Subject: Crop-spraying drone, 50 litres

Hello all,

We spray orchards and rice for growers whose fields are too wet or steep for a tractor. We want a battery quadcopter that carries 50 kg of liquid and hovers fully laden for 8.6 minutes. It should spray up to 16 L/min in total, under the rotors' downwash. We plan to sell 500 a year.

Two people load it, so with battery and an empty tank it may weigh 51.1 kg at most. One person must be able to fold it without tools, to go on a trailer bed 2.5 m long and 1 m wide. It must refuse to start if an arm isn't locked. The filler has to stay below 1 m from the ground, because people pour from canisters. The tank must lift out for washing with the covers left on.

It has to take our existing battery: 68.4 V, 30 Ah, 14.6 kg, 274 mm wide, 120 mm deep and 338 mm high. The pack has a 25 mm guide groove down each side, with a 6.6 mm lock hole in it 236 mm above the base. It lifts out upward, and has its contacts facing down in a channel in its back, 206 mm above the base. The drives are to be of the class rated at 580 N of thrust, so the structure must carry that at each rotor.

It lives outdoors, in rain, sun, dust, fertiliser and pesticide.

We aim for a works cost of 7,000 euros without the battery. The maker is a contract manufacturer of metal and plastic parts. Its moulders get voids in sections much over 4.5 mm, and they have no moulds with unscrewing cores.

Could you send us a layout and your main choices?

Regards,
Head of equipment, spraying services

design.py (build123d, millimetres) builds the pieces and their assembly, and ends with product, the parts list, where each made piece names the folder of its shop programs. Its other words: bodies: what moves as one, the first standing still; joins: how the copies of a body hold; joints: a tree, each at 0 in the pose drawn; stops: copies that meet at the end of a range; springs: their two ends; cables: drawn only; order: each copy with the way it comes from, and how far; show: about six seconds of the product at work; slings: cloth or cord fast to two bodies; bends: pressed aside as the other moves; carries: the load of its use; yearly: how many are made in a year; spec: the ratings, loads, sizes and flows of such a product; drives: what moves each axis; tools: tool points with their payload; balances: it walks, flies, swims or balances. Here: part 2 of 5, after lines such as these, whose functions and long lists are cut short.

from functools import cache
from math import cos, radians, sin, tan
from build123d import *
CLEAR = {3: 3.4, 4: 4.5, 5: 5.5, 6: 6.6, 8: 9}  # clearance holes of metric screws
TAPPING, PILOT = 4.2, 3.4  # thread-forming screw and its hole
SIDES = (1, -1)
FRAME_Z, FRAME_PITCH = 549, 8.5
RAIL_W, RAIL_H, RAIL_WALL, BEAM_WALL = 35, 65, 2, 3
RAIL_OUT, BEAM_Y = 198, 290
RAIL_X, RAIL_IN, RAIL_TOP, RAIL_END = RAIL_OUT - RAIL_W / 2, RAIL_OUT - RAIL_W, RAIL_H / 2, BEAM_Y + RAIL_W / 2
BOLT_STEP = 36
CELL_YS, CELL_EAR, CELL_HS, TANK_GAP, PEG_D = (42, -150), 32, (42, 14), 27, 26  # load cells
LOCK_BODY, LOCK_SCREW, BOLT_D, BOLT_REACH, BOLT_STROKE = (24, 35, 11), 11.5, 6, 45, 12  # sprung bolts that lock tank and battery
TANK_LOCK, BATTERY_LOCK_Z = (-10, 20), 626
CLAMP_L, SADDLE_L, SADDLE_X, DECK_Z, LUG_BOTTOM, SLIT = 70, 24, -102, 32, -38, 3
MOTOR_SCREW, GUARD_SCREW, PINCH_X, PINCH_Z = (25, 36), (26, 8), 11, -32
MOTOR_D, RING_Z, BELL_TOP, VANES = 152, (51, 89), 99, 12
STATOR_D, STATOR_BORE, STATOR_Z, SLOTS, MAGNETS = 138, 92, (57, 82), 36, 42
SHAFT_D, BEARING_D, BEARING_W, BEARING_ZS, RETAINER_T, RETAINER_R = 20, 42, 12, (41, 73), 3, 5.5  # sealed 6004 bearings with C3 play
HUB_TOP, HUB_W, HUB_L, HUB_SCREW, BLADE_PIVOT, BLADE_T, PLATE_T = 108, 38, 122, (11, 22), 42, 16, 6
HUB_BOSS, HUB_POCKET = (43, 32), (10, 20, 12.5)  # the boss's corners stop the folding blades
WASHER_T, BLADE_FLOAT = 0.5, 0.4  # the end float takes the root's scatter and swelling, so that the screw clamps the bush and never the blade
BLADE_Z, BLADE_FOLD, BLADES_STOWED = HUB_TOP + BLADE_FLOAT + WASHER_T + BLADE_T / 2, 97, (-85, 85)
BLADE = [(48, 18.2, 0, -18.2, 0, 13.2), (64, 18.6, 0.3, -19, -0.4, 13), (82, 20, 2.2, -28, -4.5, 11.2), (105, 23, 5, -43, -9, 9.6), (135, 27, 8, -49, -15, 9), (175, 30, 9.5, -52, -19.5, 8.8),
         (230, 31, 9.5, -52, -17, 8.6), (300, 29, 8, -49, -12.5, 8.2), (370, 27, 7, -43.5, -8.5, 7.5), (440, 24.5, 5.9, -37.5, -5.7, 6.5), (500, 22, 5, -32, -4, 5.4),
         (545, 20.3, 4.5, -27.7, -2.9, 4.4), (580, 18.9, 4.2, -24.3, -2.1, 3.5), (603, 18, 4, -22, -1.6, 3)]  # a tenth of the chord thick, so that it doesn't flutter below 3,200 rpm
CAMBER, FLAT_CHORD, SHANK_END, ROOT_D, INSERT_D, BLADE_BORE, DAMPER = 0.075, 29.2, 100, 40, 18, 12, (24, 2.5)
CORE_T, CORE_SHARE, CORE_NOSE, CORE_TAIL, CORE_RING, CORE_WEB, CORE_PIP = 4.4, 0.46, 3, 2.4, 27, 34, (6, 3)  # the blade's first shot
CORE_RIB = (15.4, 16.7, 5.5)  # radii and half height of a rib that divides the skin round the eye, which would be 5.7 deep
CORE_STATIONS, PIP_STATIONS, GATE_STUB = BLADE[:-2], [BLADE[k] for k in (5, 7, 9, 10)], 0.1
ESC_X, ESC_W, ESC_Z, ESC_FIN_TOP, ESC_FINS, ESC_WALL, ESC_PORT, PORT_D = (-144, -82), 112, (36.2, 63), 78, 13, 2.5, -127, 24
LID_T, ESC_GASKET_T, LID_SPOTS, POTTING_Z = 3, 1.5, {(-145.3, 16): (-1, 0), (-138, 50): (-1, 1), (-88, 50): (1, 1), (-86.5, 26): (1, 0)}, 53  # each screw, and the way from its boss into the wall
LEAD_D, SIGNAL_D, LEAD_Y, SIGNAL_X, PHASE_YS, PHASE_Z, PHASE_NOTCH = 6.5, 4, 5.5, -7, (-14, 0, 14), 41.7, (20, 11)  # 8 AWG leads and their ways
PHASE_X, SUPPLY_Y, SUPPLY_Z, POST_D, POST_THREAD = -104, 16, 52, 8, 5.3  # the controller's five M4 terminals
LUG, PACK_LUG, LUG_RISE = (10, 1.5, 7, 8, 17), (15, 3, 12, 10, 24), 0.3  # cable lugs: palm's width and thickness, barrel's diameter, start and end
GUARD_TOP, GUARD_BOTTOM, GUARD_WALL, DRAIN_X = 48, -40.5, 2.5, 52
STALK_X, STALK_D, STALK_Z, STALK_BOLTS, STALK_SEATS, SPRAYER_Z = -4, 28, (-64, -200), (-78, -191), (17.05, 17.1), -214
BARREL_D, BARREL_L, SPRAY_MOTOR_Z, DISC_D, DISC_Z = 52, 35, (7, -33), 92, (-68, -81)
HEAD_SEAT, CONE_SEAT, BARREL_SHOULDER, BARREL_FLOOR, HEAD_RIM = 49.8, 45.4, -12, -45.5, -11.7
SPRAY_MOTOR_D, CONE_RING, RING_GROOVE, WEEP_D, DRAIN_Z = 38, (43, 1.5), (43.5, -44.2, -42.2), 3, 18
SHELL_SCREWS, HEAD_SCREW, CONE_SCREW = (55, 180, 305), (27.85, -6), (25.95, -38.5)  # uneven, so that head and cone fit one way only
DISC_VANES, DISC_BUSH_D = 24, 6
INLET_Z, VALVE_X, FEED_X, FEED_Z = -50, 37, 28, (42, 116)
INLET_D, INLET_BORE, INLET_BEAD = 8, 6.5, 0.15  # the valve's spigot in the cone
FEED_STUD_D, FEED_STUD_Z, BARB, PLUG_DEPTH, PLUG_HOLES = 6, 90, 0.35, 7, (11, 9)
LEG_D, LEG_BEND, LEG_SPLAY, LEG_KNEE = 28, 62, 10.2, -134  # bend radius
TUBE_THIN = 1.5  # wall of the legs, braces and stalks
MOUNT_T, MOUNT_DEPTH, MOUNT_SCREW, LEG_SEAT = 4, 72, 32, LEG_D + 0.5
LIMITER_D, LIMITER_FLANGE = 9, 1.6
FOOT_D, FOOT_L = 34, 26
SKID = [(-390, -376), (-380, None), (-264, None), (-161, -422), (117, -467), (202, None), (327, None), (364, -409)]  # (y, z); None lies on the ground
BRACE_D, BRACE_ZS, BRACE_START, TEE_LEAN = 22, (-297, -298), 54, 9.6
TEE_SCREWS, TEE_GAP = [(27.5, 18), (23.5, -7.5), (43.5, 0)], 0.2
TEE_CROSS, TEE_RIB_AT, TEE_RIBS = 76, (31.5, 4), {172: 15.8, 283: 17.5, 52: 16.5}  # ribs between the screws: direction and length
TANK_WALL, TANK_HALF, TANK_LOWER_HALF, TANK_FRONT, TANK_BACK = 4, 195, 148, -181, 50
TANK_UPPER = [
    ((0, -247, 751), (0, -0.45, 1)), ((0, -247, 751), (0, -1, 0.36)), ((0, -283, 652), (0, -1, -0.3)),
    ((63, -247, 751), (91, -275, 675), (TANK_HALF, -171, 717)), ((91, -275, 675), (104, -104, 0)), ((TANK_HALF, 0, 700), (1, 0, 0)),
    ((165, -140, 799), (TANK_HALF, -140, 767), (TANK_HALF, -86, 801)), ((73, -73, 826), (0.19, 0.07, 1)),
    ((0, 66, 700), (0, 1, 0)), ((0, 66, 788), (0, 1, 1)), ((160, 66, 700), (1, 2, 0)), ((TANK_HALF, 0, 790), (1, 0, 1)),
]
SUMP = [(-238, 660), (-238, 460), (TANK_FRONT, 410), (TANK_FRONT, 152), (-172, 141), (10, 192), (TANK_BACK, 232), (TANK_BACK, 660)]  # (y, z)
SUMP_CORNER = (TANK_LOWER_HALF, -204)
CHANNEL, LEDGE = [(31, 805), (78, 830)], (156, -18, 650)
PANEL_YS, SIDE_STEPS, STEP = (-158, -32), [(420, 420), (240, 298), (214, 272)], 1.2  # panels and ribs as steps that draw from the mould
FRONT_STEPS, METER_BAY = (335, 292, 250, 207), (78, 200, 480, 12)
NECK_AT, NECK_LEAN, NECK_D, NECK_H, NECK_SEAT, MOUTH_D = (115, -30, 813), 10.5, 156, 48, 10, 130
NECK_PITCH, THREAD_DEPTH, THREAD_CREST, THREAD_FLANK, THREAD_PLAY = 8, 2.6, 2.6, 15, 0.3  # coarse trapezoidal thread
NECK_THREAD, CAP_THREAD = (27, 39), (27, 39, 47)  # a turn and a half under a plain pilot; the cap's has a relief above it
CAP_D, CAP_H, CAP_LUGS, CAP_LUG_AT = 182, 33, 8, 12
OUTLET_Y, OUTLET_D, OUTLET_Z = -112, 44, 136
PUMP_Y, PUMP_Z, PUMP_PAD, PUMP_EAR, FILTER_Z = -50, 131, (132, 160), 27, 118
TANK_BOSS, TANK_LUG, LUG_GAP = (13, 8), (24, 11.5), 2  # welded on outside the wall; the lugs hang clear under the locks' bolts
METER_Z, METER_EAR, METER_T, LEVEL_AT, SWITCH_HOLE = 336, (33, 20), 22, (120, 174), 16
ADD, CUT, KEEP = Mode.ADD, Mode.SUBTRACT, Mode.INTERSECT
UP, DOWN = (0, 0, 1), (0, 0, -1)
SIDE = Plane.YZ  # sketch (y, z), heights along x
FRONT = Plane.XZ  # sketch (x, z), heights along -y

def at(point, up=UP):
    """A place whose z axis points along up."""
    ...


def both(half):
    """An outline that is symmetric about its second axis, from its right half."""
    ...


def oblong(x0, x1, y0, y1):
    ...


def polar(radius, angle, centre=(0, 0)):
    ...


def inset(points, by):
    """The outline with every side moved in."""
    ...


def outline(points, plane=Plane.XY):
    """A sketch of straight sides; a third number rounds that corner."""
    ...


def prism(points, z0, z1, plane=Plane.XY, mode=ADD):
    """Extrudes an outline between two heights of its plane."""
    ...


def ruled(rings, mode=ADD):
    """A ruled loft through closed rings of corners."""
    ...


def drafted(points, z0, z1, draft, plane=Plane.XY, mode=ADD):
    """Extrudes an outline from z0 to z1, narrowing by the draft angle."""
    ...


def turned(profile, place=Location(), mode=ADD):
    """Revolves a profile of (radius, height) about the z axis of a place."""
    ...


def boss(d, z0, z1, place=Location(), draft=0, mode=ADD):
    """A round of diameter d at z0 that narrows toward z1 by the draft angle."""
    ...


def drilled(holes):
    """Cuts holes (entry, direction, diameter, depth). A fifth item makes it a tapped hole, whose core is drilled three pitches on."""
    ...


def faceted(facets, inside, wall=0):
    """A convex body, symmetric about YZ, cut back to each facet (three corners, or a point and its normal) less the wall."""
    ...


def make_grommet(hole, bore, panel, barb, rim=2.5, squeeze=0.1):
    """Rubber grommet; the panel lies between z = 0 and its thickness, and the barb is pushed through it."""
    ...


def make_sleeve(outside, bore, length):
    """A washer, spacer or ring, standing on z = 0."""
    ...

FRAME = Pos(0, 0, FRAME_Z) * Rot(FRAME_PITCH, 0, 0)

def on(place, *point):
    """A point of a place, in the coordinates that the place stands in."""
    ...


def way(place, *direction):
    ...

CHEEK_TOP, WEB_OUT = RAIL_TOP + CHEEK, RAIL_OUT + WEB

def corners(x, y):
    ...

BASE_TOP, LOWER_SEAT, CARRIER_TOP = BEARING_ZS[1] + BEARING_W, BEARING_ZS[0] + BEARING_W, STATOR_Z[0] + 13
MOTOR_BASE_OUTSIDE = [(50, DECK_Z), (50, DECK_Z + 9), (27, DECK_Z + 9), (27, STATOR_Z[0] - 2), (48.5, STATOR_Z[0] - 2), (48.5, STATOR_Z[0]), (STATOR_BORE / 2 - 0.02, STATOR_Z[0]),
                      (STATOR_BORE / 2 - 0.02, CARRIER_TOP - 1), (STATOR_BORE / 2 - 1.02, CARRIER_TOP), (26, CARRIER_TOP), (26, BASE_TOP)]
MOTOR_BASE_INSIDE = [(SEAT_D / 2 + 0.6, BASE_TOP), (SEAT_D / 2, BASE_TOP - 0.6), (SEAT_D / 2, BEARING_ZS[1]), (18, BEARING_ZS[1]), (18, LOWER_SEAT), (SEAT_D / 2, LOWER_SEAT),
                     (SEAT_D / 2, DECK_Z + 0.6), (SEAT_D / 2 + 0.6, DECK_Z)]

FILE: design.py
MOTOR_BASE_HOLES = [*(((x, y, DECK_Z), UP, 5, 10.6, "tapped") for x, y in corners(*MOTOR_SCREW)), *(((*polar(36, 36 * k), CARRIER_TOP), DOWN, 15, 16) for k in range(10))]


def make_motor_base():
    """A foot, the bearing tube, and a ventilated carrier for the stator."""
    with BuildPart() as base:
        turned(MOTOR_BASE_OUTSIDE + MOTOR_BASE_INSIDE)
        drilled(MOTOR_BASE_HOLES)
    return base.part


def make_stator_core():
    with BuildPart() as core:
        with BuildSketch(Plane.XY.offset(STATOR_Z[0])):
            Circle(STATOR_BORE / 2 + 5)
            with PolarLocations(58, SLOTS):
                Rectangle(16, 4.4)
            with PolarLocations(STATOR_D / 2 - 1.7, SLOTS):
                Rectangle(3, 9.6)
            Circle(STATOR_BORE / 2, mode=CUT)
        extrude(amount=STATOR_Z[1] - STATOR_Z[0])
    return core.part


def make_stator_winding():
    """A coil round each tooth, and the ring of their connections."""
    z0, z1 = STATOR_Z
    with BuildPart() as winding:
        with BuildSketch(SIDE.offset(53)):
            with Locations((0, (z0 + z1) / 2)):
                Rectangle(8.6, z1 - z0 + 8)
                Rectangle(4.4, z1 - z0, mode=CUT)
        coil = extrude(amount=12.5, mode=Mode.PRIVATE)
        with PolarLocations(0, SLOTS):
            add(coil)
        turned(oblong(54, 60, z0 - 6, z0 - 3))
    return winding.part


RING_BORE = MOTOR_D - 6


def make_magnet_ring():
    """Steel flux ring with its magnets."""
    with BuildPart() as ring:
        turned(oblong(RING_BORE / 2, MOTOR_D / 2, *RING_Z))
        with BuildSketch(Plane.XY.offset(STATOR_Z[0])):
            with PolarLocations(STATOR_D / 2 + 2.6, MAGNETS):
                Rectangle(4, 8.6)
        extrude(amount=STATOR_Z[1] - STATOR_Z[0])
        for k in range(6):  # balancing holes
            boss(2.5, MOTOR_D / 2 - 1.5, MOTOR_D / 2 + 1, Rot(0, 0, 60 * k + 15) * at((0, 0, RING_Z[1] - 5), (1, 0, 0)), mode=CUT)
    return ring.part


HEAD_D, HEAD_Z = 28, (BELL_TOP - 2, BELL_TOP + 3)
BELL_PROFILE = [(SHAFT_D / 2, BASE_TOP), (SHAFT_D / 2, HEAD_Z[0] - 0.6), (SHAFT_D / 2 + 0.6, HEAD_Z[0]), (HEAD_D / 2 + 0.2, HEAD_Z[0]), (HEAD_D / 2 + 0.2, BELL_TOP), (MOTOR_D / 2 - 1, BELL_TOP), (MOTOR_D / 2, BELL_TOP - 1),
                (MOTOR_D / 2, RING_Z[1]), (RING_BORE / 2 - 0.02, RING_Z[1]), (RING_BORE / 2 - 0.02, BASE_TOP + 0.5), (RING_BORE / 2 - 0.52, BASE_TOP)]
BELL_HOLES = [((x, y, BELL_TOP), DOWN, 5, 12, "tapped") for x, y in corners(*HUB_SCREW)]
BELL_CHANNEL = [(33, -6.5, 4), (64, -15, 4), (68, -12), (84, -12, 4), (84, 12, 4), (68, 12), (64, 15, 4), (33, 6.5, 4)]
BELL_WEB, BELL_FLOOR, BELL_RECESS = BELL_TOP - 3.5, BASE_TOP + 3, (13.5, 68.5)


def make_rotor_bell():
    """A disc whose vanes pump cooling air out through the slots above the magnet ring."""
    with BuildPart() as bell:
        turned(BELL_PROFILE)
        turned(oblong(*BELL_RECESS, BASE_TOP, BELL_FLOOR), mode=CUT)
        channel = outline(BELL_CHANNEL, Plane.XY.offset(BASE_TOP))
        with PolarLocations(0, VANES):
            add(extrude(channel, BELL_WEB - BASE_TOP, dir=UP, mode=Mode.PRIVATE), mode=CUT)
        drilled(BELL_HOLES)
    return bell.part


SHAFT_END, JOURNAL_R = BEARING_ZS[0] + 0.4, SHAFT_D / 2 + 0.005  # k5
SHAFT_PROFILE = [(0, HEAD_Z[1]), (HEAD_D / 2 - 0.6, HEAD_Z[1]), (HEAD_D / 2, HEAD_Z[1] - 0.6), (HEAD_D / 2, HEAD_Z[0]), (SHAFT_D / 2 + 0.02, HEAD_Z[0]), (SHAFT_D / 2 + 0.02, BASE_TOP + 1), (JOURNAL_R, BASE_TOP + 0.5),
                 (JOURNAL_R, SHAFT_END + 0.6), (JOURNAL_R - 0.6, SHAFT_END), (0, SHAFT_END)]
RETAINER_SCREWS = [polar(RETAINER_R, 120 * k) for k in range(3)]
SHAFT_HOLES = [((x, y, SHAFT_END), UP, 3, 8, "tapped") for x, y in RETAINER_SCREWS]


def make_motor_shaft():
    """Its head holds the bell down and centres the hub."""
    with BuildPart() as shaft:
        turned(SHAFT_PROFILE)
        drilled(SHAFT_HOLES)
    return shaft.part


def make_bearing_spacer():
    """Between the inner rings, so that the retainer's screws don't load the balls."""
    return make_sleeve(26, SHAFT_D + 0.5, BEARING_ZS[1] - LOWER_SEAT)


def make_shaft_retainer():
    """Carries the rotor's thrust to the lower bearing's inner ring."""
    with BuildPart() as retainer:
        boss(27, 0, RETAINER_T)
        drilled([((x, y, RETAINER_T), DOWN, CLEAR[3], RETAINER_T) for x, y in RETAINER_SCREWS])
    return retainer.part


# ---------------------------------------------------------------- Propeller
PLATE_Z, BUSH_BORE, SINK_D = BLADE_Z + BLADE_T / 2 + WASHER_T, 8.2, 2.24 * 8
DAMPER_H = 0.8 * DAMPER[1]  # as squeezed; the ring lifts the lower washer and the blade against the plate
DAMPER_GROOVE = (DAMPER[0] / 2 - 0.3, DAMPER[0] / 2 + DAMPER[1] + 0.9, HUB_TOP + BLADE_FLOAT - DAMPER_H, HUB_TOP)
HUB_HOLES = [*(((x, y, HUB_TOP), DOWN, CLEAR[5], 10) for x, y in corners(*HUB_SCREW)), *(((side * BLADE_PIVOT, 0, HUB_TOP), DOWN, 8, 10, "tapped") for side in SIDES),
             ((0, 0, PLATE_Z), DOWN, 5, 8, "tapped")]


def hub_foot():
    with BuildSketch() as foot:
        SlotOverall(HUB_L, HUB_W)
        RectangleRounded(36, 57, 3.5)
        fillet([v for v in foot.vertices() if abs(v.X) < 19 and abs(abs(v.Y) - HUB_W / 2) < 0.1], 5.5)
    return foot.sketch


def hub_boss():
    with BuildSketch() as middle:
        RectangleRounded(*HUB_BOSS, 1)
        with GridLocations(2 * HUB_POCKET[2], 0, 2, 1):
            RectangleRounded(*HUB_POCKET[:2], 3.5, mode=CUT)
    return middle.sketch


def make_blade_hub():
    with BuildPart() as hub:
        extrude(Pos(0, 0, BELL_TOP) * hub_foot(), HUB_TOP - BELL_TOP)
        extrude(Pos(0, 0, HUB_TOP) * hub_boss(), PLATE_Z - HUB_TOP)
        boss(HEAD_D + 0.05, BELL_TOP, HEAD_Z[1] + 0.5, mode=CUT)
        for side in SIDES:
            turned(oblong(*DAMPER_GROOVE), Pos(side * BLADE_PIVOT, 0), CUT)
        drilled(HUB_HOLES)
    return hub.part


def make_hub_plate():
    with BuildPart() as plate:
        with BuildSketch():
            SlotOverall(HUB_L, HUB_W)
            with Locations((-19, 0), (19, 0)):
                SlotOverall(20, 12, mode=CUT)
            Circle(CLEAR[5] / 2, mode=CUT)
        extrude(amount=PLATE_T)
        with Locations((BLADE_PIVOT, 0, PLATE_T), (-BLADE_PIVOT, 0, PLATE_T)):
            CounterSinkHole(CLEAR[8] / 2, SINK_D / 2, counter_sink_angle=90)
    return plate.part


def make_blade_bush():
    """Sets the gap between hub and plate, and takes the blade's pull."""
    return make_sleeve(BLADE_BORE - 0.08, BUSH_BORE, PLATE_Z - HUB_TOP)


def make_blade_washer():
    return make_sleeve(HUB_W - 1, 12.4, WASHER_T)


def make_blade_insert():
    """Knurled and moulded in; it spreads the pull over the eye and takes the wear of folding."""
    return make_sleeve(INSERT_D, BLADE_BORE, BLADE_T)


def shank_share(radius):
    """Toward the root the section fills out into a shank."""
    return min(max((SHANK_END - radius) / 36, 0), 1)


def mean_line(station, t, core=False):
    """A point of the cambered line between a section's edges; the core leaves room for the skin before and behind it."""
    radius, lead_y, lead_z, trail_y, trail_z, thick = station
    chord = lead_y - trail_y
    if core:
        t = (1 - t) * CORE_NOSE / chord + t * (1 - CORE_TAIL / thick + 0.08 * shank_share(radius))
    return Vector(radius - BLADE_PIVOT, lead_y - chord * t, lead_z + (trail_z - lead_z) * t + CAMBER * (chord - FLAT_CHORD) * (1 - shank_share(radius)) * 4 * t * (1 - t))


def aerofoil(station, core=False):
    """A cambered section with a land on its trailing edge."""
    shank, thick = shank_share(station[0]), min(CORE_T, CORE_SHARE * station[-1]) if core else station[-1]
    nose, land = mean_line(station, 0, core), 0.5 + 1.3 * shank
    fullness = [(t, wing + (bar - wing) * shank) for t, wing, bar in ((0.03, 0.52, 0.56), (0.12, 0.9, 0.9), (0.3, 1, 1), (0.55, 0.74, 0.97), (0.8, 0.35, 0.84), (1, 0, 0))]
    upper, lower = ([mean_line(station, t, core) + Vector(0, 0, side * max(full * thick / 2, land)) for t, full in fullness] for side in SIDES)
    knots = [0, 0.08, 0.2, 0.38, 0.6, 0.82, 1]
    return Wire([Edge.make_spline([nose, *upper], parameters=knots), Edge.make_line(upper[-1], lower[-1]), Edge.make_spline([nose, *lower], parameters=knots)])


def bulged(d, half):
    """A round's profile that draws both ways from its middle."""
    end = d / 2 - half * tan(radians(1.2))
    return [(0, -half), (end, -half), (d / 2, 0), (end, half), (0, half)]


@cache
def blade_form():
    """The anticlockwise blade, solid from root to tip; its mirror image turns clockwise."""
    with BuildPart() as form:
        add(Solid.make_loft([aerofoil(station) for station in BLADE]))
        turned(bulged(ROOT_D, BLADE_T / 2))
        boss(INSERT_D, -BLADE_T, BLADE_T, mode=CUT)
    return form.part


def core_features(stub, mode=ADD):
    """A thin blade, on a web and a ring round the pivot."""
    add(Solid.make_loft([aerofoil(station, core=True) for station in CORE_STATIONS]), mode=mode)
    turned(bulged(CORE_WEB, CORE_T / 2 + 0.1), mode=mode)
    turned(bulged(CORE_RING, BLADE_T / 2), mode=mode)
    (inner, outer, half), lean = CORE_RIB, CORE_RIB[2] * tan(radians(1.2))
    turned([(inner, 0), (inner + lean, -half), (outer - lean, -half), (outer, 0), (outer - lean, half), (inner + lean, half)], mode=mode)
    prism(oblong(-CORE_WEB / 2 - 0.3 - stub, -CORE_RING / 2 - 1, -2, 2), -1.4, 1.4, mode=mode)  # pad of the gate, and what is left of its sprue


def core_pip(station, mode=ADD):
    """Stands on both faces of the second mould, and keeps the core in its middle."""
    length, width = CORE_PIP
    extrude(outline(oblong(-length / 2, length / 2, -width / 2, width / 2), Plane(mean_line(station, 0.3, core=True))), BLADE_T / 2, both=True, taper=1.2, mode=mode)


def make_blade_core(hand=1, stub=0):
    # the first of two shots of the same nylon, so that no wall is too thick to mould without voids
    with BuildPart() as core:
        core_features(stub)
        for station in PIP_STATIONS:
            with BuildPart(mode=ADD):
                core_pip(station)
                add(blade_form(), mode=KEEP)
        boss(INSERT_D, -BLADE_T, BLADE_T, mode=CUT)
        if hand < 0:
            mirror(about=Plane.XZ, mode=Mode.REPLACE)
    return core.part


def make_blade(hand=1):
    """The second shot, which fuses to the core all round."""
    with BuildPart() as blade:
        add(blade_form())
        core_features(GATE_STUB, CUT)
        for station in PIP_STATIONS:
            core_pip(station, CUT)
        if hand < 0:
            mirror(about=Plane.XZ, mode=Mode.REPLACE)
    return blade.part


# ---------------------------------------------------------------- Motor controller
ESC_PLAN = both([(ESC_W / 2 - 5, ESC_X[1]), (ESC_W / 2, ESC_X[1] - 5), (ESC_W / 2, ESC_X[0] + 5), (ESC_W / 2 - 5, ESC_X[0]), (28, ESC_X[0]), (25, ESC_X[0] - 7)])
ESC_PLAN = [(x, y) for y, x in ESC_PLAN]
ESC_SCREWS, LID_SCREWS = [(SADDLE_X, side * MOTOR_SCREW[1]) for side in SIDES], [(x, side * y) for x, y in LID_SPOTS for side in SIDES]
ESC_HOLES = [((x, y, ESC_Z[0]), UP, d, depth, "tapped") for spots, d, depth in ((ESC_SCREWS, 5, 10), (LID_SCREWS, 3, 8)) for x, y in spots]
PHASE_POSTS = [Pos(PHASE_X, y, PHASE_Z + LUG[2] / 2 + LUG_RISE) * Rot(180, 0, 0) for y in PHASE_YS]
SUPPLY_POSTS = [Pos(ESC_PORT, side * SUPPLY_Y, SUPPLY_Z) * Rot(0, 0, -90 * side) * Rot(180, 0, 0) for side in SIDES]
PHASE_WAY = both([(PHASE_NOTCH[0], ESC_Z[0]), (PHASE_NOTCH[0] - 1, ESC_Z[0] + PHASE_NOTCH[1])])


@cache
def controller_form():
    z0, z1 = ESC_Z
    middle = sum(ESC_X) / 2
    with BuildPart() as form:
        drafted(ESC_PLAN, z0, z1, 3)
        for k in range(ESC_FINS):
            y = (k - (ESC_FINS - 1) / 2) * 8.2
            ruled([[(x, y + dy, z) for x, dy in oblong(ESC_X[0] + back, ESC_X[1] - back, -half, half)] for z, back, half in ((z1 - 1, 4, 1.7), (ESC_FIN_TOP - 5, 6, 1.15), (ESC_FIN_TOP, 11, 0.9))])
        prism([(middle + x, z) for x, z in both([(9, ESC_FIN_TOP - 4), (13, ESC_FIN_TOP + 1)])], -ESC_W, ESC_W, FRONT, CUT)  # the fins' ends stand up as two rails
    return form.part


@cache
def controller_room():
    z0, z1 = ESC_Z
    with BuildPart() as room:
        drafted(inset(ESC_PLAN, ESC_WALL), z0, z1 - ESC_WALL, 3)
        for spot in ESC_SCREWS:
            boss(9.8, z1 - ESC_WALL, z0, Pos(*spot), draft=1.1, mode=CUT)
        for (x, y), (i, j) in LID_SPOTS.items():
            with BuildSketch(Plane.XY.offset(z1 - ESC_WALL)):
                with Locations([(x + 4 * i, side * (y + 4 * j)) for side in SIDES]):
                    RectangleRounded(8 + 8 * abs(i), 8 + 8 * j, 3)
            extrude(amount=z0 - z1 + ESC_WALL, taper=1.1, mode=CUT)
    return room.part


def make_controller_case(holes=ESC_HOLES):
    """Die-cast and finned; the power stage is potted against its roof, and the lid seals the room of its terminals."""
    with BuildPart() as case:
        add(controller_form())
        add(controller_room(), mode=CUT)
        prism(PHASE_WAY, ESC_X[1] - 6, ESC_X[1] + 1, SIDE, CUT)
        drilled(holes)
    return case.part


def lid_plate(thick):
    with BuildPart() as plate:
        prism([(*p, 1.5) for p in ESC_PLAN], 0, thick)
        drilled([((x, y, thick), DOWN, CLEAR[d], thick) for (x, y, _), _, d, *_ in ESC_HOLES])
    return plate.part


def make_controller_lid():
    with BuildPart() as lid:
        add(lid_plate(LID_T))
        boss(PORT_D, 0, LID_T, Pos(ESC_PORT, 0), mode=CUT)
    return lid.part


def make_controller_gasket():
    """Ten screws squeeze it by a fifth under the case's rim; it covers the whole lid, and so insulates it from the terminals."""
    with BuildPart() as gasket:
        add(lid_plate(ESC_GASKET_T))
        boss(PORT_D + 5, 0, ESC_GASKET_T, Pos(ESC_PORT, 0), mode=CUT)
    return gasket.part


def make_lid_grommet():
    """Seals the leads in the lid, and reaches through the tube's wall to keep them off the carbon; z = 0 is the lid's underside. It is slit to each hole, for leads that have their lugs on."""
    r = PORT_D / 2
    with BuildPart() as grommet:
        turned([(0, -13), (r - 1, -13), (r + 0.5, -11), (r + 0.5, LID_T), (r + 2, LID_T), (r + 2, LID_T + 2, 1), (0, LID_T + 2)])
        for x, y, d in ((0, LEAD_Y, LEAD_D), (0, -LEAD_Y, LEAD_D), (SIGNAL_X, 0, SIGNAL_D)):
            boss(d, -13, LID_T + 2, Pos(x, y), mode=CUT)
    return grommet.part

def make_phase_grommet():
    """Seals the three motor leads in the case's notch; it is slit to each hole."""
    with BuildPart() as grommet:
        prism(inset(PHASE_WAY, -0.1), ESC_X[1] - 4.5, ESC_X[1] + 0.5, SIDE)
        for y in PHASE_YS:
            boss(LEAD_D, ESC_X[1] - 5, ESC_X[1] + 1, at((0, y, PHASE_Z), (1, 0, 0)), mode=CUT)
    return grommet.part


@cache
def make_controller_board():
    """The power stage: board, two rows of transistors on their heat pad, capacitors, the signal socket, and five screw terminals between walls that part the lugs and keep them from turning."""
    top = ESC_Z[1] - ESC_WALL
    under = top - 4.6
    with BuildPart() as board:
        prism(oblong(ESC_X[0] + 7, ESC_X[1] - 7, -49, 49), under, top - 3)
        for x in (-131, -118):
            prism(oblong(x - 5, x + 5, -42, 42), top - 3, top)
        for spots, d in ((ESC_SCREWS, 14), (LID_SCREWS[2:], 11)):
            for spot in spots:
                boss(d, under, top, Pos(*spot), mode=CUT)
        for x, y in ((-130, 32), (-116, 30), (-121, 42.5)):
            for side in SIDES:
                boss(12.5, under, top - 21, Pos(x, side * y))
        boss(5, under, SUPPLY_Z, Pos(ESC_PORT + SIGNAL_X, 0))
        for y in (*(y - PHASE_YS[2] / 2 for y in PHASE_YS), 1.5 * PHASE_YS[2]):
            prism(oblong(PHASE_X - 7, PHASE_X + 10, y - 1, y + 1), PHASE_Z - 2.5, under)
        prism(oblong(ESC_PORT - 4, ESC_PORT + 7, -1, 1), PHASE_Z - 2.5, under)
        for i, j in corners(1, 1):
            prism(oblong(ESC_PORT + i * (LUG[0] / 2 + 0.3), ESC_PORT + i * 7, j * 7, j * (SUPPLY_Y + 6)), SUPPLY_Z - 5, under)
        for post in PHASE_POSTS + SUPPLY_POSTS:
            boss(POST_D, 0, post.position.Z - under, post)
            boss(4, 0, -POST_THREAD, post, mode=CUT)
    return board.part


def lug_palm(stud, size, reach):
    width, thick = size[:2]
    prism([(reach, -width / 2, 1), (reach, width / 2, 1), (-width / 2, width / 2, 0.45 * width), (-width / 2, -width / 2, 0.45 * width)], 0, thick)
    boss(stud + 0.3, 0, thick, mode=CUT)


def make_lug(stud, size=LUG):
    """Crimped ring lug with its sleeve; it lies on z = 0, and its lead leaves along x."""
    _, _, d, start, end = size
    with BuildPart() as lug:
        lug_palm(stud, size, start + 1)
        boss(d, start, end, at((0, 0, d / 2 + LUG_RISE), (1, 0, 0)))
    return lug.part


def make_flag_lug():
    """Its barrel stands square to the palm, in line with the lid's grommet."""
    _, _, d, start, end = LUG
    with BuildPart() as lug:
        lug_palm(4, LUG, SUPPLY_Y - LEAD_Y + d / 2)
        boss(d - 0.2, 0, end - start + 2, Pos(SUPPLY_Y - LEAD_Y, 0))
    return lug.part


def make_controller_potting():
    """Covers the power stage, up to its terminals."""
    with BuildPart() as potting:
        add(controller_room())
        split(bisect_by=Plane.XY.offset(POTTING_Z))
        add(make_controller_board(), mode=CUT)
        for post in SUPPLY_POSTS:
            boss(POST_D - 2, 0, -POST_THREAD, post, mode=CUT)
    return potting.part


# ---------------------------------------------------------------- Pod guard
@cache
def guard_form(wall=0):
    """A round bowl under the motor, a keel along the tube and a prow; with a wall, the room inside."""
    top = GUARD_TOP + (wall > 0)
    keel = [(top, -142, 58, 22), (12, -140, 55, 21), (-14, -131, 43.5, 20), (GUARD_BOTTOM + wall, -119, 23, 19)]
    prow = [(top, 82, 25), (-10, 81, 23.5), (GUARD_BOTTOM + wall, 67, 21)]
    with BuildPart() as form:
        turned([(0, top), (77 - wall, top), (75.5 - wall, 14 + wall / 2), (46 - wall, -22 + wall), (0, -22 + wall)])
        ruled([[(x, y, z) for x, y in inset([(x0, -half), (10, -half), (58, -tip), (58, tip), (10, half), (x0, half)], wall)] for z, x0, half, tip in keel])
        ruled([[(x, y, z) for x, y in inset(oblong(30, x1, -half, half), wall)] for z, x1, half in prow])
    return form.part


GUARD_HOLES = [((-128, side * 57, 20), (0, -side, 0), 9, 6) for side in SIDES]


def guard_louvres():
    """Three shallow slanted recesses in each flank."""
    with BuildPart() as louvres:
        for side in SIDES:
            flank = Plane((0, side * 55, 12), (1, 0, 0), (0, side * 26, -11.5))
            for x in (-112, -95, -78):
                drafted([(x, 3 * side), (x + 12, 3 * side), (x + 20, 26 * side), (x + 8, 26 * side)], 0.2, -0.6, 69, flank)
    return louvres.part


def make_pod_guard(holes=GUARD_HOLES):
    with BuildPart() as guard:
        add(guard_form())
        add(guard_form(GUARD_WALL), mode=CUT)
        add(guard_louvres(), mode=CUT)
        prism([(-170, 30), (-80, 30), (-74, 22), (-66, 22), (-52, GUARD_TOP + 1), (-170, GUARD_TOP + 1)], -70, 70, FRONT, CUT)  # under the controller
        prism(both([(10, -26), (26, -14, 20), (27, 4), (28, GUARD_TOP)]), -150, -120, SIDE, CUT)  # the tube's way in
        prism(both([(20, 33), (31, GUARD_TOP + 1)]), 60, 90, SIDE, CUT)  # cooling air
        for side in SIDES:
            prism(both([(6, 22, 5.5), (7.5, GUARD_TOP + 1)]), 66, 90, Plane(Rot(0, 0, side * 65) * SIDE.location), CUT)
        for x, y in corners(*GUARD_SCREW):
            boss(CLEAR[4], GUARD_BOTTOM - 1, LUG_BOTTOM + 1, Pos(x, y), mode=CUT)
        boss(22, GUARD_BOTTOM - 1, LUG_BOTTOM + 1, Pos(DRAIN_X, 0), mode=CUT)  # hose and drain
        drilled(holes)
    return guard.part


def make_pod_plate():
    """Takes the screws' load under the front guards."""
    with BuildPart() as plate:
        prism([(*p, 5) for p in oblong(-34, 34, -18, 18)], 0, 3)
        drilled([((x, y, 3), DOWN, CLEAR[4], 3) for x, y in corners(*GUARD_SCREW)])
    return plate.part


# ---------------------------------------------------------------- Atomiser
BRACKET_FLOOR, BRACKET_LEAD, BRACKET_END = GUARD_BOTTOM - 4, -55, -92
BRACKET_HOLES = [((STALK_X, 18, STALK_BOLTS[0]), (0, -1, 0), CLEAR[4], 36), ((STALK_X + 18, 0, BRACKET_LEAD), (-1, 0, 0), PLUG_HOLES[0], 7)]


def make_atomiser_bracket(holes=BRACKET_HOLES, cored=False):
    """A flange with a skirt of gussets round the stalk's socket."""
    stalk = Pos(STALK_X, 0)
    with BuildPart() as bracket:
        drafted(oblong(-36, 41, -21, 21), GUARD_BOTTOM, BRACKET_FLOOR, 3)
        boss(STALK_D + 7, BRACKET_FLOOR, BRACKET_END, stalk, draft=0.8)
        for side in SIDES:
            with BuildPart(mode=ADD):
                drafted(oblong(-36, 41, side * 12.5, side * 15.5), BRACKET_FLOOR, BRACKET_END, 0.6)
                prism([(-34, BRACKET_FLOOR), (39, BRACKET_FLOOR), (30, -64), (14, -67), (11, -88), (-19, -88), (-25, -72)], -30, 30, FRONT, KEEP)
        boss(STALK_D - 0.2, BRACKET_END, BRACKET_FLOOR + 1, stalk, draft=0.7, mode=CUT)
        boss(STALK_D + 1.6, BRACKET_END, BRACKET_END + 1, stalk, draft=45, mode=CUT)
        if not cored:
            boss(STALK_D, BRACKET_END, STALK_Z[0], stalk, mode=CUT)
        for x, y in corners(*GUARD_SCREW):
            boss(CLEAR[4], BRACKET_FLOOR - 1, GUARD_BOTTOM, Pos(x, y), mode=CUT)
        boss(10, BRACKET_FLOOR - 1, GUARD_BOTTOM, stalk, mode=CUT)
        drilled(holes)
    return bracket.part


STALK_HOLES = [*(((0, STALK_D / 2, z), (0, -1, 0), CLEAR[4], STALK_D) for z in STALK_BOLTS), ((STALK_D / 2, 0, SPRAYER_Z + FEED_STUD_Z), (-1, 0, 0), FEED_STUD_D, 3),
               ((-STALK_D / 2, 0, SPRAYER_Z + DRAIN_Z), (1, 0, 0), WEEP_D, 3)]


def make_atomiser_stalk():
    with BuildPart() as stalk:
        turned(oblong(STALK_D / 2 - TUBE_THIN, STALK_D / 2, *STALK_Z))
        drilled(STALK_HOLES)
    return stalk.part


def radial(r, z):
    """The places of the three screws round head or cone."""
    return [at((*polar(r, angle), z), (*polar(1, angle), 0)) for angle in SHELL_SCREWS]


def radial_holes(r, z, *size):
    return [(on(place, 0, 0, 0), way(place, *DOWN), *size) for place in radial(r, z)]


HEAD_HOLES = [((0, 18, STALK_BOLTS[1] - SPRAYER_Z), (0, -1, 0), CLEAR[4], 36), ((-19, 0, DRAIN_Z), (1, 0, 0), WEEP_D, 6), *radial_holes(HEAD_SCREW[0] + 0.5, HEAD_SCREW[1], CLEAR[3], 4.5)]
HEAD_FLOOR, HEAD_WAY, SPRAY_LEAD = (11.5, STALK_Z[1] - SPRAYER_Z), 22, (6, 4.5)


def make_atomiser_head(holes=HEAD_HOLES):
    """A dome over the barrel; what runs down the stalk drains above its floor."""
    r, (under, floor), seat = BARREL_D / 2, HEAD_FLOOR, HEAD_SEAT / 2 + 0.1
    with BuildPart() as head:
        turned([(STALK_D / 2 + 0.35, 32), (16.8, 32), (17.2, 17), (24, 14), (r + 1.5, 6), (r + 2, HEAD_RIM), (seat + 0.15, HEAD_RIM), (seat, 0), (seat - 2, 0), (seat - 2.2, 7), (20, under), (HEAD_WAY / 2, under), (HEAD_WAY / 2, floor),
                (STALK_D / 2 + 0.16, floor)])
        drilled(holes)
    return head.part


def make_head_grommet():
    """Seals the motor's lead in the head's floor, beside the stalk's bolt."""
    with BuildPart() as grommet:
        add(make_grommet(HEAD_WAY, 0, HEAD_FLOOR[1] - HEAD_FLOOR[0], 1.2, 1.4, 0.75))
        boss(SPRAY_LEAD[1], -3, 6, Pos(SPRAY_LEAD[0], 0), mode=CUT)
    return grommet.part


BARREL_TOP = [(HEAD_SEAT / 2 - 0.6, 0), (HEAD_SEAT / 2, -0.6), (HEAD_SEAT / 2, BARREL_SHOULDER), (BARREL_D / 2, BARREL_SHOULDER)]
BARREL_FOOT = [(BARREL_D / 2, -BARREL_L), (CONE_SEAT / 2, -BARREL_L), (CONE_SEAT / 2, BARREL_FLOOR + 0.5), (CONE_SEAT / 2 - 0.5, BARREL_FLOOR), (4.7, BARREL_FLOOR), (4.7, -62)]
BARREL_INSIDE = [(3, -62), (3, SPRAY_MOTOR_Z[1] - 4), (5, SPRAY_MOTOR_Z[1] - 4), (5, SPRAY_MOTOR_Z[1]), (SPRAY_MOTOR_D / 2 + 1, SPRAY_MOTOR_Z[1]), (SPRAY_MOTOR_D / 2 + 1, 0)]
BARREL_HOLES = [
    *(((0, side * 12.5, SPRAY_MOTOR_Z[1]), DOWN, CLEAR[3], 13) for side in SIDES),
    *radial_holes(HEAD_SEAT / 2, HEAD_SCREW[1], 3, 6, "tapped"), *radial_holes(CONE_SEAT / 2, CONE_SCREW[1], 3, 6, "tapped"),
    *(((0, side * BARREL_D / 2, SPRAY_MOTOR_Z[1] + 1.8), (0, -side, 0), WEEP_D, 7) for side in SIDES),
]


def make_atomiser_barrel():
    """The motor's cup, with two weep holes; its floor passes the motor's heat to the liquid, and a tube under it keeps the liquid from the shaft."""
    with BuildPart() as barrel:
        turned(BARREL_TOP + BARREL_FOOT + BARREL_INSIDE)
        turned(oblong(RING_GROOVE[0] / 2, BARREL_D, *RING_GROOVE[1:]), mode=CUT)
        drilled(BARREL_HOLES)
    return barrel.part


CONE_HOLES = [((BARREL_D / 2, 0, INLET_Z), (-1, 0, 0), INLET_D, 5), *radial_holes(CONE_SCREW[0] + 0.5, CONE_SCREW[1], CLEAR[3], 4.5)]


def make_atomiser_cone(holes=CONE_HOLES):
    """The liquid chamber: it fills through the side inlet and drains round the barrel's tube, and comes off for cleaning."""
    r, top, seat = BARREL_D / 2, -BARREL_L, CONE_SEAT / 2
    with BuildPart() as cone:
        turned([(seat + 0.8, top), (r, top), (r - 0.4, -57), (15, -66), (7.5, -66), (7.6, -63), (14, -63), (seat + 0.1, -55.5), (seat + 0.3, top - 1)])
        drilled(holes)
    return cone.part


DISC_HOLES = [((0, 0, DISC_Z[0]), DOWN, DISC_BUSH_D, DISC_Z[0] - DISC_Z[1])]


def make_atomiser_disc(holes=DISC_HOLES):
    """Its well takes the liquid; vanes bring it to speed up the cone, and throw it off their tips as mist."""
    top, bottom = DISC_Z
    with BuildPart() as disc:
        turned([(2.7, top), (5.6, top), (5.9, bottom + 2.5), (24, bottom + 2.5), (36, top), (41, top), (DISC_D / 2, bottom + 2), (DISC_D / 2 - 2.2, bottom + 2), (39.5, top - 2.2), (37, top - 2.2), (25, bottom), (2.5, bottom)])
        with BuildPart(mode=Mode.PRIVATE) as vane:
            drafted(oblong(10, 42, -0.7, 0.7), bottom, top + 2, 0.6)
            prism([(14, bottom + 1.5), (24.5, bottom + 1.5), (36.5, top - 1), (40, top - 1), (39.7, top + 1.5), (35.5, top + 1.5), (23.5, bottom + 4.5), (14.5, bottom + 4.5)], -2, 2, FRONT, KEEP)
        with PolarLocations(0, DISC_VANES):
            add(vane.part)
        drilled(holes)
    return disc.part


def make_disc_bush():
    """Knurled M4 insert; the disc lies on its flange, and the drive's torque screws it against the shaft's shoulder."""
    top, bottom = DISC_Z
    with BuildPart() as bush:
        turned([(2, top), (DISC_BUSH_D / 2 - 0.3, top), (DISC_BUSH_D / 2 + 0.04, top - 0.6), (DISC_BUSH_D / 2 + 0.04, bottom), (5.5, bottom), (5.5, bottom - 1), (2, bottom - 1)])
    return bush.part


def make_spray_motor():
    top, bottom = SPRAY_MOTOR_Z
    with BuildPart() as motor:
        boss(SPRAY_MOTOR_D, bottom, top)
        boss(5.1, bottom, top - 6, mode=CUT)
        for side in SIDES:
            boss(3, bottom, bottom + 9, Pos(0, side * 12.5), mode=CUT)
    return motor.part


SPRAY_SHAFT_END = DISC_Z[1] - 7.5


def make_spray_motor_shaft():
    """Its M4 end and the taper behind it lead the lip seal on."""
    top = SPRAY_MOTOR_Z[0] - 6.1
    with BuildPart() as shaft:
        turned([(0, SPRAY_SHAFT_END), (1.6, SPRAY_SHAFT_END), (2, SPRAY_SHAFT_END + 0.4), (2, DISC_Z[0]), (2.3, DISC_Z[0]), (2.5, DISC_Z[0] + 1.5), (2.5, top), (0, top)])
    return shaft.part


def make_sealed_plug(hole):
    # snap-in panel socket with its screw-locked plug, drawn as one
    r = hole / 2
    with BuildPart() as plug:
        turned([(0, -PLUG_DEPTH), (r - 0.3, -PLUG_DEPTH), (r + 0.35, 1.6 - PLUG_DEPTH), (r + 0.35, 2 - PLUG_DEPTH), (r - 0.05, 2 - PLUG_DEPTH), (r - 0.05, 0), (r + 1, 0), (r + 1, 9), (r, 10), (r - 1, 16), (0, 16)])
    return plug.part


def make_spray_valve():
    """Solenoid shut-off valve with its rigid feed pipe. Its spigot is tight in the cone, behind a low bead that is ramped both ways, and a split stud holds the pipe's web on the stalk."""
    top, outlet, stud = INLET_Z + 26, at((0, 0, INLET_Z), (1, 0, 0)), at((0, 0, FEED_STUD_Z), (1, 0, 0))
    barbed = lambda r, back, root: [(0, back - 2), (r - 0.4, back - 2), (r + BARB, back - 0.3), (r + BARB, back), (r, back), (r, root), (0, root)]
    beaded = lambda r, back, root: [(0, back - 2), (r - INLET_BEAD, back - 2), (r + INLET_BEAD, back - 0.6), (r + INLET_BEAD, back - 0.3), (r + 0.04, back), (r + 0.04, root), (0, root)]
    with BuildPart() as valve:
        prism(oblong(12, FEED_X, -4.5, 4.5), FEED_Z[0], FEED_Z[1] - 12)
        boss(STALK_D, *FEED_Z, mode=CUT)
        turned(barbed(FEED_STUD_D / 2 - 0.02, STALK_D / 2 - TUBE_THIN - 0.5, STALK_D / 2 + 1), stud)
        prism(oblong(0, FEED_X - 8, -0.8, 0.8), FEED_STUD_Z - 5, FEED_STUD_Z + 5, mode=CUT)
        boss(17, INLET_Z - 7, top, Pos(VALVE_X, 0))
        turned(beaded(INLET_D / 2, CONE_SEAT / 2 - 0.3, VALVE_X), outlet)
        with BuildLine() as pipe:
            FilletPolyline((VALVE_X, 0, top), (VALVE_X, 0, 14), (FEED_X, 0, 30), (FEED_X, 0, FEED_Z[0]), radius=20)
        add(Solid.sweep(Face(Wire.make_circle(5.5, Plane((VALVE_X, 0, top)))), pipe.wire()))
        turned([(0, FEED_Z[0]), (7, FEED_Z[0]), (7, FEED_Z[1] - 10), (8, FEED_Z[1] - 10), (8, FEED_Z[1]), (0, FEED_Z[1])], Pos(FEED_X, 0))
        add(Solid.sweep(Face(Wire.make_circle(3.5, Plane((VALVE_X, 0, top)))), pipe.wire()), mode=CUT)
        boss(7.2, *FEED_Z, Pos(FEED_X, 0), mode=CUT)
        boss(7.2, INLET_Z - 4, top, Pos(VALVE_X, 0), mode=CUT)
        boss(INLET_BORE, BARREL_D / 2 - 6, VALVE_X, outlet, mode=CUT)
    return valve.part


# ---------------------------------------------------------------- Landing gear
LEG_TOP = -CHEEK_TOP - MOUNT_T


def skid_corners(hand=1):
    ground = lambda y: (FOOT_D / 2 - FRAME_Z - y * sin(radians(FRAME_PITCH))) / cos(radians(FRAME_PITCH))
    side = [(-BEAM_Y, LEG_TOP), (-BEAM_Y, LEG_KNEE), *((y, z or ground(y)) for y, z in SKID), (BEAM_Y, LEG_KNEE), (BEAM_Y, LEG_TOP)]
    return [Vector(hand * (RAIL_X + max(LEG_KNEE - z, 0) * tan(radians(LEG_SPLAY))), y, z) for y, z in side]


def skid_holes(hand=1):
    """Two pilot holes in each leg, on its outer sides."""
    tops = [(Vector(hand * RAIL_X, end * BEAM_Y, -CHEEK_TOP - MOUNT_SCREW), Vector(out)) for end in SIDES for out in ((hand, 0, 0), (0, end, 0))]
    return [(tuple(top + out * LEG_D / 2), tuple(-out), PILOT, 4) for top, out in tops]


def make_skid(hand=1):
    """One bent tube: two legs, two feet and an arch between them."""
    points = skid_corners(hand)
    with BuildPart() as skid:
        with BuildLine():
            start = points[0]
            for a, b, c in zip(points, points[1:], points[2:]):
                into, out = (b - a).normalized(), (c - b).normalized()
                reach = LEG_BEND * tan(radians(into.get_angle(out)) / 2)
                Line(start, b - into * reach)
                TangentArc(b - into * reach, start := b + out * reach, tangent=into)
            Line(start, points[-1])
        with BuildSketch(Plane(points[0], z_dir=DOWN)):
            Circle(LEG_D / 2)
            Circle(LEG_D / 2 - TUBE_THIN, mode=CUT)
        sweep()
        drilled(skid_holes(hand))
    return skid.part


MOUNT_BOLTS = [p for step in (BOLT_STEP, 2 * BOLT_STEP) for p in ((-step, 0), (0, -step))] + [(0, 0)]
MOUNT_HOLES = [((19 * x, 19 * y, -MOUNT_SCREW), (-x, -y, 0), CLEAR[5], 8) for x, y in ((1, 0), (0, 1))]


def make_leg_mount(holes=MOUNT_HOLES, cored=False):
    """A corner flange, the leg's socket, and a pair of gussets under rail and beam."""
    reach, half = 2 * BOLT_STEP + 11, RAIL_W / 2
    gusset = [(0, -MOUNT_T), (-reach + 1, -MOUNT_T), (-reach + 14, -30), (-48, -50), (-14, -MOUNT_DEPTH + 3), (0, -MOUNT_DEPTH + 3)]
    with BuildPart() as mount:
        drafted([(half + 1, half + 1), (-reach, half + 1), (-reach, -half), (-half, -half), (-half, -reach), (half + 1, -reach)], 0, -MOUNT_T, 3)
        boss(LEG_D + 8, -MOUNT_T, -MOUNT_DEPTH, draft=0.8)
        with BuildPart(mode=Mode.PRIVATE) as pair:
            for side in SIDES:
                drafted(oblong(-reach, -4, side * 9.4, side * 12.8), -MOUNT_T, -MOUNT_DEPTH, 0.6)
            prism(gusset, -20, 20, FRONT, KEEP)
        add(pair.part)
        add(pair.part, rotation=(0, 0, 90))
        boss(LEG_SEAT - 0.2 * cored, -MOUNT_DEPTH, -MOUNT_T, draft=0.7 * cored, mode=CUT)
        boss(LEG_SEAT + 1.6, -MOUNT_DEPTH, 1 - MOUNT_DEPTH, draft=45, mode=CUT)
        for x, y in MOUNT_BOLTS:
            boss(LIMITER_D + 0.1, 0, -MOUNT_T, Pos(x, y), mode=CUT)
        drilled(holes)
    return mount.part


def make_limiter():
    """Carries a corner bolt's clamping force past the mount's nylon."""
    with BuildPart() as limiter:
        turned([(3.3, 0), (LIMITER_D / 2, 0), (LIMITER_D / 2, MOUNT_T), (6, MOUNT_T), (6, MOUNT_T + LIMITER_FLANGE), (3.3, MOUNT_T + LIMITER_FLANGE)])
    return limiter.part


def brace_joint(end, hand=1):
    """Where the front (0) or rear (1) brace's axis meets the leg's, and the way up the leg."""
    points = skid_corners(hand)
    top, knee = (points[1], points[2]) if end == 0 else (points[-2], points[-3])
    return top + (knee - top) * ((BRACE_ZS[end] - top.Z) / (knee.Z - top.Z)), (top - knee).normalized()


def brace_holes(end):
    return [((side * (brace_joint(end)[0].X - TEE_CROSS), 0, BRACE_D / 2), DOWN, CLEAR[4], BRACE_D) for side in SIDES]


def make_brace(end):
    with BuildPart() as brace:
        half = brace_joint(end)[0].X - BRACE_START
        turned(oblong(BRACE_D / 2 - TUBE_THIN, BRACE_D / 2, -half, half), Rot(0, 90, 0))
        drilled(brace_holes(end))
    return brace.part


TEE_LEG, TEE_BRACE = at((0, 0, 0), (sin(radians(TEE_LEAN)), cos(radians(TEE_LEAN)), 0)), at((0, 0, 0), (1, 0, 0))
TEE_SEAT, TEE_CROSS_SEAT = 4.2, 14.5


def tee_rounds(grow=0):
    """The seats of leg and brace."""
    with BuildPart() as rounds:
        boss(BRACE_D + 2 * grow, BRACE_START - 2, 150, TEE_BRACE)
        split(bisect_by=Plane((BRACE_START - 0.7 - grow, 0, 0), z_dir=(1, 0, -0.04)))
        boss(LEG_D + 0.3 + 2 * grow, -80, 90, TEE_LEG)
    return rounds.part


@cache
def tee_form():
    """Half a collar for the leg, half a sleeve for the brace, and a ribbed gusset between them."""
    gusset = [(8, -16), (28, -16), (52, -12), (52, 12), (31, 26), (14, 27)]
    with BuildPart() as form:
        drafted(gusset, 0, 9, 2)
        drafted([(6, -13.4), (28, -13.4), (49.5, -9.5), (49.5, 10), (30, 23.5), (12, 24.4)], 10, TEE_SEAT, 3, mode=CUT)
        for angle, length in TEE_RIBS.items():
            prism(both([(1, TEE_SEAT - 1), (0.8, 8)]), 0, length, Plane(Pos(*TEE_RIB_AT) * Rot(0, 0, angle) * SIDE.location))
        boss(4.4, TEE_SEAT - 1, 8.5, Pos(*TEE_RIB_AT), draft=2)
        turned([(0, -15), (LEG_D / 2 + 3, -15), (LEG_D / 2 + 3, 31), (0, 31)], TEE_LEG)
        turned([(0, BRACE_START - 3.6), (BRACE_D / 2 + 3, BRACE_START - 3), (BRACE_D / 2 + 3, 92), (0, 92)], TEE_BRACE)
        boss(11, 0, TEE_CROSS_SEAT, Pos(TEE_CROSS, 0), draft=2)
        drafted([(-22, -10.5), (20, -17.6), (91, -18), (91, 18), (34, 27), (22, 26), (-16, 32.4)], TEE_GAP, 20, 1.5, mode=KEEP)
    return form.part


def make_tee_half(hand=1):
    with BuildPart() as half:
        add(tee_form())
        add(tee_rounds(), mode=CUT)
        for x, y in [*TEE_SCREWS, (TEE_CROSS, 0)]:
            boss(CLEAR[4], -1, 20, Pos(x, y), mode=CUT)
        if hand < 0:
            mirror(about=Plane.XY, mode=Mode.REPLACE)
    return half.part


FOOT_EAR = FOOT_D / 2 + 6


def make_foot():
    """A rubber strap round the skid, with two ears that a screw draws together."""
    with BuildPart() as foot:
        with BuildSketch(SIDE):
            Circle(FOOT_D / 2)
            with Locations((0, FOOT_D / 2 + 3)):
                Rectangle(10, 18)
                Rectangle(1, 22, mode=CUT)
            Circle(LEG_D / 2, mode=CUT)
        extrude(amount=FOOT_L / 2, both=True)
        prism(both([(FOOT_L / 2, -20), (FOOT_L / 2, FOOT_D / 2), (6, FOOT_EAR + 6, 4)]), -20, 20, FRONT, KEEP)
        boss(CLEAR[4], -6, 6, at((0, 0, FOOT_EAR), (0, 1, 0)), mode=CUT)
    return foot.part


# ---------------------------------------------------------------- Tank
NECK = Pos(*NECK_AT) * Rot(0, NECK_LEAN, 0)
CELLS = [Pos(*on(FRAME, side * RAIL_X, y, RAIL_TOP)) for y in CELL_YS for side in SIDES]
CELL_FOOT = Rot(FRAME_PITCH, 0, 0) * Rot(0, 0, 90)
PEGS = [cell * Pos(0, 0, CELL_HS[k // 2]) for k, cell in enumerate(CELLS)]
METER_Y, NECK_SPIGOT = TANK_BACK - METER_BAY[3], MOUTH_D + 5
TANK_BOSSES = [
    *(at((side * PUMP_PAD[0], PUMP_Y + end * PUMP_EAR, PUMP_PAD[1]), DOWN) for side in SIDES for end in SIDES),
    *(at((side * METER_EAR[0], METER_Y, METER_Z + end * METER_EAR[1]), (0, 1, 0)) for side in SIDES for end in SIDES),
]
TANK_LUGS = [Pos(0, 0, -(TANK_LUG[0] + BOLT_D) / 2 - LUG_GAP) * at(on(FRAME, side * TANK_LOWER_HALF, *TANK_LOCK), (side, 0, 0)) for side in SIDES]
LEVEL_SWITCH = at((LEVEL_AT[0], TANK_FRONT + len(FRONT_STEPS) * STEP, LEVEL_AT[1]), (0, -1, 0))
TANK_HOLES = [
    (on(LEVEL_SWITCH, 0, 0, 0), (0, 1, 0), SWITCH_HOLE, TANK_WALL + 1),
    ((0, OUTLET_Y, OUTLET_Z), UP, 25, TANK_WALL + 1),
]


@cache
def tank_form(wall=0):
    """The faceted hopper above the frame and the deep sump below it; with a wall, the room inside."""
    underside, root = (on(FRAME, 0, 0, RAIL_TOP + TANK_GAP), way(FRAME, *DOWN)), 2 + wall
    with BuildPart() as upper:
        add(faceted([*TANK_UPPER, underside], (0, -80, 720), wall))
        fillet(upper.edges(), 6 - 0.7 * wall)  # the powder builds up in the corners
        prism(inset(both([*CHANNEL, (78, 860)]), -wall), -90, 300, FRONT, CUT)
        with BuildPart(mode=CUT):  # recess for the hand that lifts the battery
            ruled([[(x, y, z) for x, z in inset(both([(half, low), (half + 14, 860)]), -wall * 0.42)] for y, half, low in ((54 - wall, 68, 730), (67 - wall, 81, 717))])
        x, y, z = LEDGE
        for side in SIDES:
            with BuildPart(mode=CUT) as ledge:
                prism(oblong(side * (x - wall), side * 230, y - wall, 100), 540, z + wall)
                fillet(ledge.edges(), 7 + wall)
            fillet(upper.edges(Select.NEW), 4.5 - wall / 2)
    with BuildPart() as lower:
        prism(inset(SUMP, wall), wall - TANK_LOWER_HALF, TANK_LOWER_HALF - wall, SIDE)
        add(faceted([((*SUMP_CORNER, 400), (1, -1, 0))], (0, -80, 400), wall), mode=KEEP)
        fillet(lower.edges().filter_by(Axis.X).sort_by_distance((0, *SUMP[2]))[0], 20 + wall)
        fillet([edge for edge in lower.edges() if not (abs(edge.center().X) < 1 and abs(edge.center().Z - SUMP[2][1]) < 20)], 9 - wall)
        for side in SIDES:
            with BuildPart(mode=ADD) as pad:
                rings = ((PUMP_PAD[1] + wall, PUMP_PAD[0] - 14 + 0.6 * wall, PUMP_Y + 38 - 0.6 * wall), (216 + wall, PUMP_PAD[0] - 54 + 0.6 * wall, PUMP_Y + 72 - 0.6 * wall))
                ruled([[(side * x, y, z) for x, y in oblong(inner, TANK_LOWER_HALF - len(SIDE_STEPS) * STEP - wall, -150, back)] for z, inner, back in rings])
                fillet(pad.edges(), 6 - wall)
        for k, (front, back) in enumerate(SIDE_STEPS, 1):
            panel = inset([(PANEL_YS[0], front), (PANEL_YS[0], 120), (PANEL_YS[1], 120), (PANEL_YS[1], back)], -wall * 0.4)
            for side in SIDES:
                drafted(panel, side * (TANK_LOWER_HALF - wall + 0.5), side * (TANK_LOWER_HALF - wall - k * STEP), 45, SIDE, CUT)
        steps = [(TANK_FRONT + wall + (k + lower_edge) * STEP, z + wall * 0.3 - 2 * lower_edge) for k, z in enumerate(FRONT_STEPS) for lower_edge in (0, 1)]
        prism([(TANK_FRONT - 1, steps[0][1]), *steps, (steps[-1][0], 120), (TANK_FRONT - 1, 120)], -160, 160, SIDE, CUT)
        half, low, high, depth = METER_BAY
        drafted(inset(oblong(-half, half, low, high), -wall * 0.4), wall - TANK_BACK - 0.5, wall - TANK_BACK + depth, 40, FRONT, CUT)
    with BuildPart() as form:
        add(upper.part)
        add(lower.part)
        fillet([edge for edge in form.edges(Select.NEW) if edge.center().Z < 650], root)
        for place, d in [*((peg, PEG_D) for peg in PEGS), (Pos(0, OUTLET_Y, OUTLET_Z), OUTLET_D)]:
            turned([(0, wall), (d / 2 - wall, wall, 5 - wall / 2), (d / 2 - wall, 44), (0, 44)], place)
            fillet(form.edges(Select.NEW), 1 + wall)
        with BuildPart(mode=ADD):  # seat of the filler neck
            boss(NECK_D - 4 - 1.5 * wall, NECK_SEAT - wall, -50, NECK, draft=-17)
            split(bisect_by=Plane.XY.offset(786))
    return form.part


def make_tank():
    with BuildPart() as tank:
        add(tank_form())
        add(tank_form(TANK_WALL), mode=CUT)
        boss(NECK_SPIGOT, NECK_SEAT - 5, NECK_SEAT + 1, NECK, mode=CUT)
        drilled(TANK_HOLES)
    return tank.part


def filler_thread(start, end, play=0):
    """The neck's ridge between two heights, in half turns; with play, the cap's groove."""
    root, crest, lean = NECK_D / 2 - 0.5, NECK_D / 2 + THREAD_DEPTH + play, tan(radians(THREAD_FLANK))
    half = lambda r: THREAD_CREST / 2 + play + (crest - r) * lean
    section = Face(Wire.make_polygon([(r, 0, side * half(r)) for r, side in ((root, -1), (crest, -1), (crest, 1), (root, 1))]))
    turn = Solid.sweep(section, Edge.make_helix(NECK_PITCH, NECK_PITCH / 2, root), is_frenet=True)
    return [Pos(0, 0, z) * Rot(0, 0, 90 + 360 * (z - NECK_THREAD[0]) / NECK_PITCH) * turn for z in range(start, end, NECK_PITCH // 2)]

def make_filler_neck():
    """Its spigot is spin-welded into the tank, and its skirt carries the cap's thread."""
    r, mouth, spigot, top, foot = NECK_D / 2, MOUTH_D / 2, NECK_SPIGOT / 2, NECK_H, NECK_SEAT - TANK_WALL
    with BuildPart() as neck:
        turned([(mouth, top), (r - 1, top), (r, top - 1), (r, NECK_SEAT), (r - 3.2, NECK_SEAT), (r - 3.6, top - 3), (spigot + 0.4, top - 3), (spigot, NECK_SEAT), (spigot, foot), (mouth - 0.45, foot)], Rot(0, 0, 90))
        for ridge in filler_thread(*NECK_THREAD):
            add(ridge)
    return neck.part


CAP_TOP, GASKET_T, TETHER_AT, TETHER_Z = NECK_H + 5, 2.5, 36, 11
PLUG_D, VENT_D, VENT_Z, VENT_PORT, VENT_SLOT = 16, 22, CAP_TOP - 18, 6, (5, 2.5)  # the vent under the cap's plug
CAP_BORE, CAP_SKIRT = NECK_D / 2 + THREAD_PLAY, NECK_D / 2 + THREAD_DEPTH + THREAD_PLAY + 2
DISH_SEAT = [(60, CAP_TOP - 3), (60, CAP_TOP - 1.5), (64, CAP_TOP - 1.5), (64, CAP_TOP)]


def make_filler_cap(blank=False):
    """A threaded ring with hollow lugs round its skirt."""
    top, bottom, (start, end, relief), root = CAP_TOP, CAP_TOP - CAP_H, CAP_THREAD, CAP_BORE + THREAD_DEPTH
    with BuildPart() as cap:
        with BuildPart(mode=Mode.PRIVATE) as lug:
            ruled([[(x, y, z) for x, y in oblong(CAP_BORE, out, -half, half)] for z, out, half in ((bottom, CAP_D / 2, 17), (top - 6, CAP_D / 2 - 1, 16), (top - 2.5, CAP_D / 2 - 5, 14))])
            with BuildPart(mode=CUT):
                ruled([[(x, y, z) for x, y in oblong(CAP_BORE - 1, out, -half, half)] for z, out, half in ((bottom, CAP_D / 2 - 2.6, 14.4), (top - 6.5, CAP_D / 2 - 3.6, 13.4))])
                boss(2 * CAP_SKIRT + 0.7, bottom, top, draft=-0.6, mode=CUT)
        with PolarLocations(0, CAP_LUGS, start_angle=CAP_LUG_AT):
            add(lug.part)
        turned([(0, bottom), (CAP_SKIRT + 0.3, bottom), (CAP_SKIRT - 0.1, top - 3.5), (CAP_SKIRT - 2.6, top), (0, top)])
        turned([(0, bottom), (root + 0.3, bottom), (root + 0.2, start - 1.5), (CAP_BORE + 0.12, start), (CAP_BORE - 0.12, top - 3), *DISH_SEAT, (0, top)], mode=CUT)
        if not blank:  # chased, as the shop's moulds have no unscrewing core
            turned(oblong(CAP_BORE - 1, root + 0.2, end, relief), mode=CUT)
            for groove in filler_thread(start - NECK_PITCH // 2, end + NECK_PITCH // 2, THREAD_PLAY):
                add(groove, mode=CUT)
    return cap.part


def make_cap_dish():
    """Welded into the cap's ring; it has a grip across it and a vent in the middle."""
    top = CAP_TOP
    with BuildPart() as dish:
        turned([(0, top - 21), (50, top - 21), *DISH_SEAT, (58, top), (48, top - 18), (0, top - 18)])
        drafted(oblong(-56, 56, -9, 9), top - 18, top - 4, 3)
        boss(46, top - 18, top - 3, draft=3)
        turned([(0, top - 21), (50, top - 21), DISH_SEAT[0], (DISH_SEAT[-1][0], top - 3), DISH_SEAT[-1], (0, top)], mode=KEEP)
        drafted(oblong(-58, 58, -6, 6), top - 21, top - 7, 3, mode=CUT)
        boss(40, top - 21, top - 6, draft=3, mode=CUT)
        boss(VENT_D + 5, top - 5, VENT_Z, draft=1)
        boss(VENT_D, VENT_Z, top - 6, draft=0.5, mode=CUT)
        boss(PLUG_D, top - 7, top, mode=CUT)
    return dish.part
